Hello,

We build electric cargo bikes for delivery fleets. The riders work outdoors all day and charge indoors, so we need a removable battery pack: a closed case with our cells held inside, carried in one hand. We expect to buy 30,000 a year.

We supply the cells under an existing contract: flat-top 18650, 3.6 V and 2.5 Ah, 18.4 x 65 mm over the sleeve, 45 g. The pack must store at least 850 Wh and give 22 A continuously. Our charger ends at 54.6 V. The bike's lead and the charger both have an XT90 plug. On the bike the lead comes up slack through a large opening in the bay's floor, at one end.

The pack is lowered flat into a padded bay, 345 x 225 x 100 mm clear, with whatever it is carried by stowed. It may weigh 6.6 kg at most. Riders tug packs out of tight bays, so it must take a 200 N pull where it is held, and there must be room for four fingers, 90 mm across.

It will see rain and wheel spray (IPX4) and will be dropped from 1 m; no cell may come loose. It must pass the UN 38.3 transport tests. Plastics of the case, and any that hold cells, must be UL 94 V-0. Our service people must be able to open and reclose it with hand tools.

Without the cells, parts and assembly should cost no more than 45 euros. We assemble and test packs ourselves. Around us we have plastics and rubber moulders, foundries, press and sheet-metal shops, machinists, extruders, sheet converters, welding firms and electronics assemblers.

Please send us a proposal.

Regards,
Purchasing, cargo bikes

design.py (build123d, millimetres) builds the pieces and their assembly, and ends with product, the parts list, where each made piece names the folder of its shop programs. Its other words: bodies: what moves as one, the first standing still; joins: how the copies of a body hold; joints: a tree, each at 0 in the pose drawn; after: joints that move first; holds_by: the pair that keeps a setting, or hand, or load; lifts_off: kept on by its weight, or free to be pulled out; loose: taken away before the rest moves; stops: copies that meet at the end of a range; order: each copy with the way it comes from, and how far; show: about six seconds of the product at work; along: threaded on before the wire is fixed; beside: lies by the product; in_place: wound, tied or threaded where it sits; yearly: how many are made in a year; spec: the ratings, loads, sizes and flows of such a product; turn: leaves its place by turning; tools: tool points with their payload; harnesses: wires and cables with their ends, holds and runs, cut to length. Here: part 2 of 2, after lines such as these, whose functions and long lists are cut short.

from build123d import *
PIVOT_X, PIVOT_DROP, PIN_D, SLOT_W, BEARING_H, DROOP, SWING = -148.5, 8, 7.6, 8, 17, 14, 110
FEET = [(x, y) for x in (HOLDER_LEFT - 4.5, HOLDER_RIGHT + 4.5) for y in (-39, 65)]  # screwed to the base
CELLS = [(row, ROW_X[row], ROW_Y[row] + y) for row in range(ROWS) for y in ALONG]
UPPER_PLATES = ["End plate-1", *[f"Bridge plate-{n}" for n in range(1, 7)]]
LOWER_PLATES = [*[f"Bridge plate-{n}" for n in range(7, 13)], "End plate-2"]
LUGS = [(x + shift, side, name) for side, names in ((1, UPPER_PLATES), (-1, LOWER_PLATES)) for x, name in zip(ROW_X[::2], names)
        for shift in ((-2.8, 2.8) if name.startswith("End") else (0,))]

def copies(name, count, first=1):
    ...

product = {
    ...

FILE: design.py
    "order": [
        {"put": ["Base-1"]},
        {"put": ["Vent patch-1", "Outlet gasket-1"], "from": [0, 0, -1], "travel": 45},
        {"put": ["Outlet socket-1", "Outlet flap-1"], "from": [0, 0, -1], "travel": 60},
        {"put": copies("Outlet screw", 2), "from": [0, 0, -1], "travel": 50},
        {"group": "bms", "steps": [
            {"put": ["BMS board-1"]},
            {"put": copies("Lug", len(LUGS)), "from": [0, 1, 0], "travel": 20},
            {"put": ["Board paper-1"], "from": [0, 1, 0], "travel": 20},
            {"put": copies("Leg glue", 2), "in_place": "poured"}]},
        {"group": "cells", "steps": [
            {"put": copies("Cell", len(CELLS))},
            *[{"put": [f"Insulating ring-{n}" for n, (row, _, _) in enumerate(CELLS, 1) if (-1) ** row == s], "from": [0, 0, s], "travel": 10}
              for s in (1, -1)]]},
        {"group": "block", "steps": [
            {"put": ["Lower holder-1"]},
            {"put": ["@cells"], "from": [0, 0, 1], "travel": 40},
            {"put": ["Thermistor-2"], "from": [0, 0, 1], "travel": 40},
            {"put": ["Upper holder-1"], "from": [0, 0, 1], "travel": 45},
            {"put": copies("Holder screw", 4), "from": [0, 0, 1], "travel": 50},
            {"put": UPPER_PLATES, "from": [0, 0, 1], "travel": 20},
            {"put": LOWER_PLATES, "from": [0, 0, -1], "travel": 20},
            {"put": ["@bms"], "from": [0, -1, 0], "travel": 30},
            {"put": copies("Board screw", 3), "from": [0, -1, 0], "travel": 20},
            {"put": ["Thermistor-1"], "from": [-1, 0, 0], "travel": 20},
            {"put": ["Probe glue-1"], "in_place": "poured"},
            {"put": ["Floor paper-1"], "from": [0, 0, -1], "travel": 20},
            {"put": ["Pad-1"], "from": [0, 0, -1], "travel": 20}]},
        {"put": ["@block"], "from": [0, 0, 1], "travel": 60},
        {"put": copies("Block screw", len(FEET)), "from": [0, 0, 1], "travel": 80},
        {"put": ["Seal-1"], "from": [0, 0, 1], "travel": 50},
        {"put": ["Handle-1"], "from": [-0.03, 0, 1], "travel": 40},
        {"group": "lid", "steps": [{"put": ["Cover-1"]}, {"put": copies("Insert", 7), "from": [0, 0, 1], "travel": 15}]},
        {"put": ["@lid"], "from": [0, 0, 1], "travel": 60},
        {"put": copies("Case screw", 7), "from": [0, 0, 1], "travel": 20},
    ],
    "show": [{"move": {"cover.slide": 60}, "seconds": 0.9}, {"move": {"cover.turn": 180}, "seconds": 1.8},
             {"move": {"cover.slide": 0}, "seconds": 1}, {"move": {"handle": 90 + DROOP, "flap": 90}, "seconds": 1.3},
             {"move": {"handle": DROOP, "flap": 0}, "seconds": 1.2}],
}
